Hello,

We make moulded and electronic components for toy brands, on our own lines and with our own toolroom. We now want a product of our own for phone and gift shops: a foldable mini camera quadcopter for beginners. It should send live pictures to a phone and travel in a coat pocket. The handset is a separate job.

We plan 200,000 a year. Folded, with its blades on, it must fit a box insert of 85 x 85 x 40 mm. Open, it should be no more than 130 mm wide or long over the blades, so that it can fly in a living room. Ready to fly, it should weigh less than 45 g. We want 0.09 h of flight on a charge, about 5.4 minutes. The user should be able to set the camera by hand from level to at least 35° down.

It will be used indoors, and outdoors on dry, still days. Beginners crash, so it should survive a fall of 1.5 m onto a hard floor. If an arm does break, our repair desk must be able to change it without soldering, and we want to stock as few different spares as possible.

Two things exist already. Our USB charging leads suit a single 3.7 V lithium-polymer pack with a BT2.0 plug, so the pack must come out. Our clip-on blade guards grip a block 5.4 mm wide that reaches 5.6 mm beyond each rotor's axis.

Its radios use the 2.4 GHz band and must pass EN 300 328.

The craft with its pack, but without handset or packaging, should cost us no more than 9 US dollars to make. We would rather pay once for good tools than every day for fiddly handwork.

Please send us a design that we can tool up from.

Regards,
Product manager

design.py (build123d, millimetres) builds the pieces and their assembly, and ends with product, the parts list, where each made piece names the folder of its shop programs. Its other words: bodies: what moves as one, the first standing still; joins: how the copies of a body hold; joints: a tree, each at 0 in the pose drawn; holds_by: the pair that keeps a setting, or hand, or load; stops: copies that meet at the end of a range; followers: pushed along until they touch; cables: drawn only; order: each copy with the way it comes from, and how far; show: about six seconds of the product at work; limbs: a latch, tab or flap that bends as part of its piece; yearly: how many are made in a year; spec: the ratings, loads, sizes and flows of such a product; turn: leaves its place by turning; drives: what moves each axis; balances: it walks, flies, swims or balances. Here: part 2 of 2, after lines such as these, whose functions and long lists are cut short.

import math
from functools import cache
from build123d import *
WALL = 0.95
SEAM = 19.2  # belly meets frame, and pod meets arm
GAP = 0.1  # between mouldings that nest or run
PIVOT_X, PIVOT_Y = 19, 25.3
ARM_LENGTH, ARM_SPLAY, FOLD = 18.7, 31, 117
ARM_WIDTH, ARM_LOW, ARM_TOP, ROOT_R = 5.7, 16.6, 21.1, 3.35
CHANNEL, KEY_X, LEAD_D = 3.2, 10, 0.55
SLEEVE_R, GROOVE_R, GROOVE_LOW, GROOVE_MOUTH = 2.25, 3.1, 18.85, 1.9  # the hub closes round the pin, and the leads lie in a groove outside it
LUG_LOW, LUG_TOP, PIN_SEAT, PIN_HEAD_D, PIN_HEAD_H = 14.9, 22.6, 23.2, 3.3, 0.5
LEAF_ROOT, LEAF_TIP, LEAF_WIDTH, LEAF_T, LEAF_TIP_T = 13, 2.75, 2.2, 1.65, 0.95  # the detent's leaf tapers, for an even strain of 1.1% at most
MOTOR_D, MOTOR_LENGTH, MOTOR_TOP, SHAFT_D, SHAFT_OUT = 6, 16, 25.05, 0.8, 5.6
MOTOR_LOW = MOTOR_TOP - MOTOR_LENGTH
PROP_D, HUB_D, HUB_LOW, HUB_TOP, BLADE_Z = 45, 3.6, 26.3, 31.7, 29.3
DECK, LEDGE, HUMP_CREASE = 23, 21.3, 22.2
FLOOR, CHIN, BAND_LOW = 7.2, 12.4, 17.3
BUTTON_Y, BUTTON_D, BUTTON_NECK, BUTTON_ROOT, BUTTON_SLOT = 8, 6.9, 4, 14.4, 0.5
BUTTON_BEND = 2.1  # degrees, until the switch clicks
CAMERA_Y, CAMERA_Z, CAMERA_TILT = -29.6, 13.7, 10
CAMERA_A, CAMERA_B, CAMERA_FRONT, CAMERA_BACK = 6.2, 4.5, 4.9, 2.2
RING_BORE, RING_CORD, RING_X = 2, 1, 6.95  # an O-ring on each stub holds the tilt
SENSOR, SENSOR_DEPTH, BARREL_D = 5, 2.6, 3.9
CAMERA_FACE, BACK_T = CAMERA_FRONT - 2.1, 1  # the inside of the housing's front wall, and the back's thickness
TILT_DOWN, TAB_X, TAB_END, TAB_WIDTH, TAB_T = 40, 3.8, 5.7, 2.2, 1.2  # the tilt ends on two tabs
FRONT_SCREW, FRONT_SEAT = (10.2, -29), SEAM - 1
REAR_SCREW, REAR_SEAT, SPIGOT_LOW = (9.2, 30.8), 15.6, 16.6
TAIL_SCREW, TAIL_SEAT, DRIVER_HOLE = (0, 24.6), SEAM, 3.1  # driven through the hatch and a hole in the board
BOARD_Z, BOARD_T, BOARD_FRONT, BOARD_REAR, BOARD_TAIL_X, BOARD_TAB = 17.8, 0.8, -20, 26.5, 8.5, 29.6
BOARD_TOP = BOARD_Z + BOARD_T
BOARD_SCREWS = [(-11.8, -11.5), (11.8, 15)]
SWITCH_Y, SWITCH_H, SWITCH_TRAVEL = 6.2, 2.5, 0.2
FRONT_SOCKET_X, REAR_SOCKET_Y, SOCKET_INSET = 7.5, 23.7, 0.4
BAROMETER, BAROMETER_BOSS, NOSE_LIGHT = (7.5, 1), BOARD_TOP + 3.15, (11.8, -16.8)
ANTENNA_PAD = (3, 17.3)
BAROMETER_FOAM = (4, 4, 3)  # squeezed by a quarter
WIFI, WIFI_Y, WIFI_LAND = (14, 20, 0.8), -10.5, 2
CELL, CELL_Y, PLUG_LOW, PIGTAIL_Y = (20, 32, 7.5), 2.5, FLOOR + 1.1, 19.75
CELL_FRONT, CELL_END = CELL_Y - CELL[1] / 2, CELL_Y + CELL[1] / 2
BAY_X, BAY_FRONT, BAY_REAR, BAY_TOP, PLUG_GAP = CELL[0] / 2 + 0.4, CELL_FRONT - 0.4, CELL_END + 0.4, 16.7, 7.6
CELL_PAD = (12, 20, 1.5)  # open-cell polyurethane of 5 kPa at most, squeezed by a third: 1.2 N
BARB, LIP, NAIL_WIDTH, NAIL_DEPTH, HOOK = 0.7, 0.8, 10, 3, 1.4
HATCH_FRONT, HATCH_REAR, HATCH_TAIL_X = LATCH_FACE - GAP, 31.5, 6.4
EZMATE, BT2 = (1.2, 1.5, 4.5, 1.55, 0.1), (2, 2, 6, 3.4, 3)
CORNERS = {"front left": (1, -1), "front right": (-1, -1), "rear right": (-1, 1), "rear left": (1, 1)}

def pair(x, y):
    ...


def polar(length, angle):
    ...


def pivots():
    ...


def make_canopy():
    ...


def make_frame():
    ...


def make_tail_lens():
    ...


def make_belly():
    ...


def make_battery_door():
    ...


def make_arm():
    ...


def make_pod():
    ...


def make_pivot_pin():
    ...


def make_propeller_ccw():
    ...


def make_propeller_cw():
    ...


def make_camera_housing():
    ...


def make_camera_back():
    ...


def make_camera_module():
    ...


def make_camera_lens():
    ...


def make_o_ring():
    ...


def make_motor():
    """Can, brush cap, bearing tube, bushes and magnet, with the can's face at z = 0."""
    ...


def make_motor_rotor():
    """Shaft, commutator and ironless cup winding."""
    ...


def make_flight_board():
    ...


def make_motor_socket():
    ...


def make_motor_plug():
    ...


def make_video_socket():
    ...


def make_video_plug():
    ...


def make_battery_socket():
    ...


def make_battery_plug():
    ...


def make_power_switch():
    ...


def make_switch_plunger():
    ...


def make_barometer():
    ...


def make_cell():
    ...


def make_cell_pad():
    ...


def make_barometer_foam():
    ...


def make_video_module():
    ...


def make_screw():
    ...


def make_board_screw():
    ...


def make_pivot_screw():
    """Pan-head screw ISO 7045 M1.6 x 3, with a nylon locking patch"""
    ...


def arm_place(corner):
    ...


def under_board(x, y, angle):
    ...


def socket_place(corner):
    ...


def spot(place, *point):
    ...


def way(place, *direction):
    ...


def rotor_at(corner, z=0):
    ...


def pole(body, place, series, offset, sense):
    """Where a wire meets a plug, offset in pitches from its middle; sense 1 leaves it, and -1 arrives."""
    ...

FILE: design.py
def lead_loop(end):
    """The slack of a left motor's pair of leads inside the hull: points, directions, and the side on which the upper lead lies."""
    y, z, r, low = end * (PIVOT_Y - 1.7), (GROOVE_LOW + ARM_TOP - WALL) / 2, 2, BOARD_Z - EZMATE[3] / 2
    x = FRONT_SOCKET_X + 2 * r
    down = [((x + r, y, z), (-1, 0, 0), (0, 0, 1)), ((x, y, z - r), (0, 0, -1), (-1, 0, 0)), ((x, y, low - r), (0, 0, -1), (-1, 0, 0))]
    if end < 0:
        return [*down, ((x - r, y, low - 2 * r), (-1, 0, 0), (0, 0, 1)), ((x - 2 * r, y, low - r), (0, 0, 1), (1, 0, 0)), ((x - 2 * r, y + r, low), (0, 1, 0), (1.4, 0, 0))]
    return [*down, ((x - 0.2, y + r, low - 2 * r), (-0.1, 1, 0), (-1, 0, 0)), ((x - 0.7, y + 2 * r, low - r), (-0.15, 0, 1), (-1, 0, 0)), ((x - 1.1, y + r + 0.3, low), (0, -1, 0), (-1, 0, 0))]


def motor_lead(corner, k):
    """From the brush cap up the pod's duct, along the beam, round the hub's sleeve and through the fork's window to the plug. Folding unwinds 5 mm into the loop."""
    side, end = CORNERS[corner]
    place, inner, apart = arm_place(corner), -side * end, LEAD_D / 2 + 0.02
    upper, across = k * side, k * apart
    bend, duct, high, wrap = 1.7, ARM_LENGTH - 3.45, (GROOVE_LOW + ARM_TOP - WALL) / 2 + upper * apart, SLEEVE_R + 0.35
    in_arm = [((duct + 2 * bend, across, MOTOR_LOW), (0, 0, -1)), ((duct + bend, across, MOTOR_LOW - bend), (-1, 0, 0)), ((duct, across, MOTOR_LOW), (0, 0, 1)),
              ((duct, across, SEAM - bend), (0, 0, 1)), ((duct - bend, across, SEAM), (-1, 0, 0)), ((KEY_X - 0.5, across, SEAM), (-1, 0, 0)),
              ((6.5, across, high), (-1, 0, 0)), ((3.6, 0.65 * inner, high), (-1, 0.15 * inner, 0)), (polar(wrap, 35 * inner) + Vector(0, 0, high), polar(1, 125 * inner))]
    on_sleeve = [((PIVOT_X, end * (PIVOT_Y - wrap), high), (-1, 0, 0), (0, 0, 0))]
    in_hull = [(Vector(p) + Vector(beside) * upper * apart, Vector(d)) for p, d, beside in on_sleeve + lead_loop(end)]
    return [*([f"{corner} arm", spot(place, *p), way(place, *d)] for p, d in in_arm),
            *(["fuselage", [side * p.X, p.Y, p.Z], [side * d.X, d.Y, d.Z]] for p, d in in_hull), pole("fuselage", socket_place(corner), EZMATE, k / 2, -1)]


def video_lead(offset):
    """From the plug round the board's front edge to the module's underside, with slack to lift the plug off."""
    start = pole("fuselage", VIDEO_SOCKET, EZMATE, offset, 1)
    x, y, z = start[1]
    top = DECK - LEAD_D / 2
    return [start, ["fuselage", [x, y - (top - z) / 2, (top + z) / 2], [0, 0, 1]], ["fuselage", [x, y, top], [0, 1, 0]],
            ["fuselage", [x, WIFI_Y - 4, top - 1.8], [0, 1, 0]], ["fuselage", [x, WIFI_Y + 2, top], [0, 1, 0]]]


def pigtail(offset):
    """From the board to the battery socket, in a loop that lets the cell hang outside the hatch while it is unplugged."""
    x, z, back, bend = offset * BT2[0], PLUG_LOW + BT2[3] / 2, CELL_END + BT2[4] + BT2[2], 3.3
    path = [((PIGTAIL_Y, BOARD_Z), (0, -1)), ((PIGTAIL_Y + bend, BOARD_Z - bend), (1, 0)), ((back + 3, z + 2 * bend), (1, 0)),
            ((back + 3 + bend, z + bend), (0, -1)), ((back + 3, z), (-1, 0)), ((back, z), (-1, 0))]
    return [["fuselage", [x, *at], [0, *toward]] for at, toward in path]


BLADE_ANGLES = {"front left": 62.5, "front right": -54, "rear right": 45, "rear left": -49}
CLOCKWISE = ("front left", "rear right")
CAMERA_PLACE = Location((0, CAMERA_Y, CAMERA_Z), (90 + CAMERA_TILT, 0, 0))
VIDEO_SOCKET = under_board(0, BOARD_FRONT + SOCKET_INSET, 180)
BATTERY_SOCKET = Location((0, CELL_END + BT2[4], PLUG_LOW), 180)

if __name__ == "__main__":
    arm, pod, pin, screw, board_screw = make_arm(), make_pod(), make_pivot_pin(), make_screw(), make_board_screw()
    motor, rotor, cw, ccw = make_motor(), make_motor_rotor(), make_propeller_cw(), make_propeller_ccw()
    motor_socket, motor_plug, pivot_screw, o_ring = make_motor_socket(), make_motor_plug(), make_pivot_screw(), make_o_ring()
    assembly = Compound(children=[
        make_belly(),  # Belly-1
        make_frame(),  # Frame-1
        make_canopy(),  # Canopy-1
        make_tail_lens(),  # Tail lens-1
        make_battery_door(),  # Battery door-1
        *[arm_place(c) * arm for c in CORNERS],  # Arm
        *[arm_place(c) * pod for c in CORNERS],  # Pod
        *[Pos(x, y, PIN_SEAT) * pin for x, y in pivots()],  # Pivot pin
        *[Location((x, y, LUG_LOW), (180, 0, 0)) * pivot_screw for x, y in pivots()],  # Pivot screw
        *[arm_place(c) * Pos(ARM_LENGTH, 0, MOTOR_TOP) * motor for c in CORNERS],  # Motor
        *[arm_place(c) * Pos(ARM_LENGTH, 0, MOTOR_TOP) * rotor for c in CORNERS],  # Motor rotor
        *[Location(rotor_at(c), BLADE_ANGLES[c]) * cw for c in CLOCKWISE],  # Propeller CW
        *[Location(rotor_at(c), BLADE_ANGLES[c]) * ccw for c in CORNERS if c not in CLOCKWISE],  # Propeller CCW
        CAMERA_PLACE * make_camera_housing(),  # Camera housing-1
        CAMERA_PLACE * make_camera_back(),  # Camera back-1
        CAMERA_PLACE * make_camera_module(),  # Camera module-1
        CAMERA_PLACE * make_camera_lens(),  # Camera lens-1
        *[Location((x, y, CAMERA_Z), (0, 90, 0)) * o_ring for x, y in pair(RING_X, CAMERA_Y)],  # O-ring
        Pos(0, 0, BOARD_Z) * make_flight_board(),  # Flight board-1
        Pos(0, SWITCH_Y, BOARD_TOP) * make_power_switch(),  # Power switch-1
        Pos(0, SWITCH_Y, BOARD_TOP) * make_switch_plunger(),  # Switch plunger-1
        *[socket_place(c) * motor_socket for c in CORNERS],  # Motor socket
        *[socket_place(c) * motor_plug for c in CORNERS],  # Motor plug
        VIDEO_SOCKET * make_video_socket(),  # Video socket-1
        VIDEO_SOCKET * make_video_plug(),  # Video plug-1
        BATTERY_SOCKET * make_battery_socket(),  # Battery socket-1
        BATTERY_SOCKET * make_battery_plug(),  # Battery plug-1
        Pos(*BAROMETER, BOARD_TOP) * make_barometer(),  # Barometer-1
        Pos(*BAROMETER, BAROMETER_BOSS - BAROMETER_FOAM[2]) * make_barometer_foam(),  # Barometer foam-1
        Pos(0, CELL_Y, BAY_TOP - CELL_PAD[2]) * make_cell_pad(),  # Cell pad-1
        Pos(0, CELL_Y, FLOOR + 1) * make_cell(),  # Cell-1
        Pos(0, WIFI_Y, DECK) * make_video_module(),  # Video module-1
        *[Location((x, y, BOARD_Z), (180, 0, 0)) * board_screw for x, y in BOARD_SCREWS],  # Board screw
        *[Location((x, y, REAR_SEAT), (180, 0, 0)) * screw for x, y in pair(*REAR_SCREW)],  # Screw
        *[Location((x, y, FRONT_SEAT), (180, 0, 0)) * screw for x, y in pair(*FRONT_SCREW)],  # Screw
        Location((*TAIL_SCREW, TAIL_SEAT), (180, 0, 0)) * screw,  # Screw-5
    ])

DARK = "#2b2b2d plastic"
UP, DOWN = [0, 0, 1], [0, 0, -1]
BEHIND = way(CAMERA_PLACE, 0, 0, -1)
NUMBERED = list(enumerate(CORNERS, 1))
PROPELLERS = dict(zip(CORNERS, ("Propeller CW-1", "Propeller CCW-1", "Propeller CW-2", "Propeller CCW-2")))
MOTOR = "coreless brushed DC motor 616, 6 x 16, 3.7 V 4 W, 1.2 ohm, 50000 rpm unloaded"
PACK = "lithium-polymer battery 752030, 3.7 V 0.3 Ah 25C, with protection board and BT2.0 plug on its end"
CAMERA = "camera module 0.3 MP with lens and flex lead, 2.8 V"
SWITCH = "tactile switch PTS810 4.2 x 3.2 x 2.5, 1.6 N, 16 V 50 mA"


def pose(turns, folded):
    """The rotors after so many turns, with their blades aslant and side by side, where they stay while the arms fold."""
    aslant = {c: (-1 if c in CLOCKWISE else 1) * (45 * CORNERS[c][0] - BLADE_ANGLES[c]) % 180 for c in CORNERS}
    return {**{f"{c} rotor": 360 * turns + aslant[c] + folded for c in CORNERS}, **{f"{c} fold": folded for c in CORNERS}}


product = {
    "name": "Folding mini camera quadcopter",
    "yearly": 200000,
    "balances": True,
    "pieces": {
        "Belly": {"folder": "belly", "material": "ABS", "finish": "#3c3c3f plastic"},
        "Frame": {"folder": "frame", "material": "ABS", "finish": "#464648 plastic"},
        "Canopy": {"folder": "canopy", "material": "ABS", "finish": "#f0f0f0 plastic"},
        "Tail lens": {"folder": "tail_lens", "material": "PC", "finish": "#262022 plastic"},
        "Battery door": {"folder": "battery_door", "material": "ABS", "finish": "#3c3c3f plastic"},
        "Arm": {"folder": "arm", "material": "ABS", "finish": DARK},
        "Pod": {"folder": "pod", "material": "ABS", "finish": DARK},
        "Pivot pin": {"folder": "pivot_pin", "material": "aluminium 5052-H32", "finish": "aluminium"},
        "Propeller CW": {"folder": "propeller_cw", "material": "PP", "finish": DARK},
        "Propeller CCW": {"folder": "propeller_ccw", "material": "PP", "finish": DARK},
        "Camera housing": {"folder": "camera_housing", "material": "ABS", "finish": DARK},
        "Camera back": {"folder": "camera_back", "material": "ABS", "finish": DARK},
        "Flight board": {"folder": "flight_board", "material": "FR4", "finish": "green"},
        "Cell pad": {"folder": "cell_pad", "material": "foam", "finish": "black foam"},
        "Barometer foam": {"folder": "barometer_foam", "material": "foam", "finish": "dark grey foam"},
        "Motor": {"bought": MOTOR, "material": "steel", "finish": "nickel", "grams": 1.5},
        "Motor rotor": {"bought": MOTOR, "material": "steel", "finish": "steel", "grams": 0.3},
        "Camera module": {"bought": CAMERA, "material": "PC", "finish": "#48484a plastic", "grams": 0.3},
        "Camera lens": {"bought": CAMERA, "material": "acrylic", "finish": "#08080c plastic", "grams": 0.01},
        "Video module": {"bought": "Wi-Fi video transmitter module 2.4 GHz, 3.7 V 0.9 W", "material": "FR4", "finish": "#1c4f8c plastic", "grams": 1.6},
        "Cell": {"bought": PACK, "finish": "aluminium", "grams": 8},
        "Battery plug": {"bought": PACK, "material": "PA6", "finish": "white plastic", "grams": 0.1},
        "Barometer": {"bought": "pressure sensor BMP280, 2.5 x 2 x 0.95, 3 V", "material": "steel", "finish": "nickel", "grams": 0.01},
        "Power switch": {"bought": SWITCH, "material": "PA6", "finish": "steel", "grams": 0.05},
        "Switch plunger": {"bought": SWITCH, "material": "PA6", "finish": "black plastic", "grams": 0.01},
        "Motor socket": {"bought": "Molex Pico-EZmate 78171-0002 socket, 2 poles, 2 A", "material": "PA6", "finish": "black plastic", "grams": 0.03},
        "Motor plug": {"bought": "Molex Pico-EZmate 78172-0002 plug, 2 poles, 2 A on AWG 30", "material": "PA6", "finish": "black plastic", "grams": 0.03},
        "Video socket": {"bought": "Molex Pico-EZmate 78171-0004 socket, 4 poles, 1.5 A", "material": "PA6", "finish": "black plastic", "grams": 0.05},
        "Video plug": {"bought": "Molex Pico-EZmate 78172-0004 plug, 4 poles, 1.5 A on AWG 30", "material": "PA6", "finish": "black plastic", "grams": 0.05},
        "Battery socket": {"bought": "BT2.0 battery socket for a lead, 2 poles, 9 A", "material": "PA6", "finish": "white plastic", "grams": 0.17},
        "O-ring": {"bought": "ORING 2x1"},
        "Screw": {"bought": "TAPPING 1.4x6"},
        "Board screw": {"bought": "TAPPING 1.4x4"},
        "Pivot screw": {"bought": "ISO7045 M1.6x3"},
    },
    "bodies": {
        "fuselage": ["Belly-1"],
        **{f"{c} arm": [f"Arm-{n}", f"Pod-{n}", f"Motor-{n}"] for n, c in NUMBERED},
        **{f"{c} propeller": [f"Motor rotor-{n}", PROPELLERS[c]] for n, c in NUMBERED},
        "camera": ["Camera housing-1", "Camera back-1", "Camera module-1", "Camera lens-1"],
        "plunger": ["Switch plunger-1"],
    },
    "joins": [
        *([f"Motor-{n}", f"{half}-{n}", "press"] for n, _ in NUMBERED for half in ("Arm", "Pod")),
        *([f"Arm-{n}", f"Pod-{n}", "glue"] for n, _ in NUMBERED),  # solvent cement closes the beam; an arm with its motor is the spare part
        *([PROPELLERS[c], f"Motor rotor-{n}", "press"] for n, c in NUMBERED),
        *([f"Pivot pin-{n}", "Frame-1", "press"] for n, _ in NUMBERED),
        *([f"Motor socket-{n}", "Flight board-1", "solder"] for n, _ in NUMBERED),
        *([copy, "Flight board-1", "solder"] for copy in ("Video socket-1", "Barometer-1", "Power switch-1")),
        # The plugs hold by their sprung contacts and friction locks, and pull out by hand
        *([f"Motor plug-{n}", f"Motor socket-{n}", "press"] for n, _ in NUMBERED),
        ["Video plug-1", "Video socket-1", "press"],
        ["Battery plug-1", "Battery socket-1", "press"],
        # The two pads are self-adhesive, and a dab of silicone holds each corner of the video module
        ["Barometer foam-1", "Frame-1", "glue"],
        ["Cell pad-1", "Belly-1", "glue"],
        ["Video module-1", "Frame-1", "glue"],
        # Adhesive
        ["Tail lens-1", "Frame-1", "glue"],
        ["Camera module-1", "Camera housing-1", "glue"],
        ["Camera back-1", "Camera housing-1", "glue"],
        ["Battery door-1", "Belly-1", "snap"],  # two hooks behind, and the two square barbs of the latch in front
    ],
    "joints": [
        *({"name": f"{c} fold", "type": "hinge", "on": "fuselage", "moves": f"{c} arm", "at": spot(arm_place(c), 0, 0, SEAM), "axis": [0, 0, -math.prod(CORNERS[c])],
           "range": [0, FOLD], "holds_by": [f"Pod-{n}", "Belly-1"]} for n, c in NUMBERED),
        *({"name": f"{c} rotor", "type": "hinge", "on": f"{c} arm", "moves": f"{c} propeller", "at": rotor_at(c, MOTOR_TOP), "axis": DOWN if c in CLOCKWISE else UP} for c in CORNERS),
        {"name": "camera tilt", "type": "hinge", "on": "fuselage", "moves": "camera", "at": [0, CAMERA_Y, CAMERA_Z], "axis": [1, 0, 0],
         "range": [-CAMERA_TILT, TILT_DOWN - CAMERA_TILT], "holds_by": ["Camera housing-1", "O-ring-1"]},  # both O-rings brake alike
        {"name": "switch", "type": "slide", "on": "fuselage", "moves": "plunger", "at": [0, SWITCH_Y, BOARD_TOP + SWITCH_H], "axis": DOWN, "range": [0, SWITCH_TRAVEL]},
    ],
    "limbs": [
        {"name": "button", "of": "Canopy-1", "box": [[-BUTTON_D / 2 - GAP, BUTTON_Y - BUTTON_D / 2 - GAP, SEAM], [BUTTON_D / 2 + GAP, BUTTON_ROOT, 29]],
         "at": [0, BUTTON_ROOT, 27], "axis": [1, 0, 0], "range": [0, BUTTON_BEND]},
        *({"name": f"{c} detent", "of": f"Pod-{n}", "box": [[LEAF_TIP - GAP, -LEAF_WIDTH / 2 - GAP, ARM_LOW - 1], [LEAF_ROOT, LEAF_WIDTH / 2 + GAP, SEAM]],
           "at": spot(arm_place(c), LEAF_ROOT, 0, ARM_LOW + LEAF_T / 2), "axis": way(arm_place(c), 0, 1, 0), "range": [0, 4.1]} for n, c in NUMBERED),
    ],
    "followers": [
        {"joint": "switch", "between": ["Switch plunger-1", "button"], "toward": -1},
        *({"joint": f"{c} detent", "between": [f"{c} detent", "Belly-1"], "toward": -1} for c in CORNERS),
    ],
    "stops": [
        *({"joint": f"{c} fold", "at": at, "between": [f"Arm-{n}", "Frame-1"]} for n, c in NUMBERED for at in (0, FOLD)),
        {"joint": "camera tilt", "at": -CAMERA_TILT, "between": ["Camera back-1", "Belly-1"]},
        {"joint": "camera tilt", "at": TILT_DOWN - CAMERA_TILT, "between": ["Camera back-1", "Frame-1"]},
    ],
    # Direct drive, 0.68 mN m an ampere above the 0.11 A of idling. A rotor lifts 9.5 g at 23,000 rpm, 0.41 mN m and 0.72 A, which is the hover.
    # On a full cell it reaches 29,000 rpm, 1.1 A and 15 g, 1.55 times the weight; at 3.7 V, 1.3 times. The peak is the torque at the current limit of 1.6 A.
    "drives": [{"joint": f"{c} rotor", "by": [f"Motor-{n}", f"Motor rotor-{n}"], "rated": 0.0005, "peak": 0.001, "speed": 29000 * 6} for n, c in NUMBERED],
    # VBAT: the cell, 3.7 V, 3.2 A in hover and 4.8 A at full throttle, by the pigtail to J1. It feeds the motors and the video module, and is taken out to be charged.
    # +3V0: regulator U1 from VBAT, 60 mA, for controller, gyro, barometer and radio. The button SW1 turns it on, and the controller holds it on.
    # Motors: low-side MOSFETs Q1 to Q4 (5 A) with flyback diodes, on J2 to J5; red and blue leads turn clockwise, white and black the other way.
    # Each MOSFET has a 50 milliohm shunt (R20 to R23) on an analogue input of its own. The controller holds a motor's mean current to 1.6 A, under the 2 A of its plug and AWG 30 leads.
    # Video module: J6 with VBAT, ground, enable and serial control, 0.25 A. R28 holds its enable low while the controller is off. The camera hangs on its flex lead. Each radio has a 31 mm wire antenna.
    # The module's 0.9 W leave by both faces, into air that enters under the nose and leaves at the button and the tail. Without that draught, after a minute on the ground, its enable line puts it to sleep.
    # Stop: the handset's key, loss of signal, low voltage, the button, or a blocked rotor (0.2 s at the current limit). The gates' pull-downs then keep the motors off. There are no brakes or encoders.
    # A bead of silicone relieves the pigtail, the antenna and the video leads at their solder joints, and ribs on the deck grip both antennas
    "cables": [
        *({"d": LEAD_D, "finish": f"{colour} plastic", "through": motor_lead(c, k)} for c in CORNERS for k, colour in zip((1, -1), ("red", "blue") if c in CLOCKWISE else ("white", "black"))),
        *({"d": LEAD_D, "finish": f"{colour} plastic", "through": video_lead(k - 1.5)} for k, colour in enumerate(("red", "yellow", "white", "black"))),
        {"d": 1.1, "finish": "red plastic", "through": pigtail(-0.5)},
        {"d": 1.1, "finish": "black plastic", "through": pigtail(0.5)},
        {"d": 0.2, "finish": "#b8751e plastic", "through": [
            ["camera", spot(CAMERA_PLACE, 0, 1.1, CAMERA_FACE - SENSOR_DEPTH), BEHIND], ["camera", spot(CAMERA_PLACE, 0, 1.1, -CAMERA_BACK - BACK_T), BEHIND],
            ["fuselage", [0, -23.7, SEAM + 0.5], UP], ["fuselage", [0, -23.7, DECK], UP], ["fuselage", [0, -21.8, DECK + 1.8], [0, 1, 0]], ["fuselage", [0, WIFI_Y - 8, DECK + 1.6], [0, 1, 0]]]},
        {"d": 0.5, "finish": "grey plastic", "through": [
            ["fuselage", [*ANTENNA_PAD, BOARD_TOP + 0.25], [1, 0, 0]], ["fuselage", [5, 17, BOARD_TOP + 2.3], UP], ["fuselage", [1.5, 16.5, DECK + 1.3], [-1, 0, 0]],
            ["fuselage", [-8, 10, DECK + 0.4], [0, -1, 0]], ["fuselage", [-8, 0.5, DECK + 0.4], [0, -1, 0]]]},
        {"d": 0.5, "finish": "grey plastic", "through": [
            ["fuselage", [6, WIFI_Y + 6, DECK + WIFI[2] + 0.25], [1, -1, 0]], ["fuselage", [8.8, -9, DECK + 1], [0, -1, 0]], ["fuselage", [8.8, -18.5, DECK + 0.4], [0, -1, 0]], ["fuselage", [8.8, -21.5, DECK + 0.4], [0, -1, 0]],
            ["fuselage", [5, -25.4, DECK + 0.4], [-1, 0, 0]], ["fuselage", [-2, -25.4, DECK + 0.4], [-1, 0, 0]]]},
    ],
    "order": [
        # Each motor comes with its leads and plug, and the leads are laid in as the pod goes on
        *({"group": f"{c} arm", "steps": [{"put": [f"Arm-{n}"]}, {"put": [f"Motor-{n}", f"Motor rotor-{n}"], "from": DOWN, "travel": 16}, {"put": [f"Pod-{n}"], "from": DOWN, "travel": 14}]} for n, c in NUMBERED),
        {"group": "camera", "steps": [
            {"put": ["Camera housing-1"]},
            {"put": ["Camera module-1", "Camera lens-1"], "from": BEHIND, "travel": 9},
            {"put": ["Camera back-1"], "from": BEHIND, "travel": 5},
            {"put": ["O-ring-1"], "from": [1, 0, 0], "travel": 3},
            {"put": ["O-ring-2"], "from": [-1, 0, 0], "travel": 3}]},
        # Switch, barometer and sockets are placed and reflowed with the board's other parts
        {"group": "board", "steps": [
            {"put": ["Flight board-1"]},
            {"put": ["Power switch-1", "Switch plunger-1"], "from": UP, "travel": 6},
            {"put": ["Barometer-1"], "from": UP, "travel": 6},
            {"put": [*(f"Motor socket-{n}" for n, _ in NUMBERED), "Video socket-1"], "from": DOWN, "travel": 6}]},
        {"group": "hull", "steps": [{"put": ["Belly-1"]}, {"put": ["Cell pad-1"], "from": DOWN, "travel": 12}]},
        # The socket hangs on the board's pigtail, and is pushed onto the cell's plug outside the hatch
        {"group": "pack", "steps": [{"put": ["Cell-1", "Battery plug-1"]}, {"put": ["Battery socket-1"], "from": [0, 1, 0], "travel": 6}]},
        {"put": ["Frame-1"]},
        {"put": [f"Pivot pin-{n}" for n, _ in NUMBERED], "from": UP, "travel": 12},
        {"put": ["Video module-1"], "from": UP, "travel": 5},
        # The frame now lies on its back in a nest. Each arm drops onto its own pin, and every plug is pressed down in the open
        {"put": ["Tail lens-1", "Barometer foam-1"], "from": DOWN, "travel": 12},
        {"put": ["@board"], "from": DOWN, "travel": 12},
        {"put": ["Board screw-1", "Board screw-2"], "from": DOWN, "travel": 10},
        {"put": ["Video plug-1"], "from": DOWN, "travel": 3},
        *(step for n, c in NUMBERED for step in ({"put": [f"@{c} arm"], "from": DOWN, "travel": 18}, {"put": [f"Motor plug-{n}"], "from": DOWN, "travel": 3})),
        {"put": ["@camera"], "from": DOWN, "travel": 10},
        {"put": ["@hull"], "from": DOWN, "travel": 22},
        {"put": ["Screw-1", "Screw-2", *(f"Pivot screw-{n}" for n, _ in NUMBERED)], "from": DOWN, "travel": 25},
        # The camera's flex lead goes into the video module on the open deck, and the canopy closes over it
        {"put": ["Canopy-1"], "from": UP, "travel": 16},
        {"put": ["Screw-3", "Screw-4", "Screw-5"], "from": DOWN, "travel": 28},
        {"put": ["@pack"], "from": DOWN, "travel": 18},
        {"put": ["Battery door-1"], "turn": {"at": [0, HATCH_REAR, FLOOR + 0.5], "axis": [1, 0, 0], "angle": 15}, "path": [[0, -HOOK - 0.3, 0], [0, 0, -14]]},
        {"put": list(PROPELLERS.values()), "from": UP, "travel": 8},
    ],
    "show": [
        {"move": {"button": BUTTON_BEND}, "seconds": 0.3},
        {"move": {"button": 0}, "light": True, "seconds": 0.3},
        {"move": {"camera tilt": TILT_DOWN - CAMERA_TILT}, "seconds": 0.6},
        {"move": {**pose(6, 0), "camera tilt": -CAMERA_TILT}, "seconds": 2.6, "steady": True},
        {"move": pose(6, FOLD), "seconds": 1.2},
        {"move": {**pose(6, 0), "camera tilt": 0}, "seconds": 1.2},
    ],
    "spec": {"grams": 34, "size": [None, None, HUB_TOP], "volts": 3.7, "watts": 11, "run_hours": 0.09, "drop_mm": 1500},
}
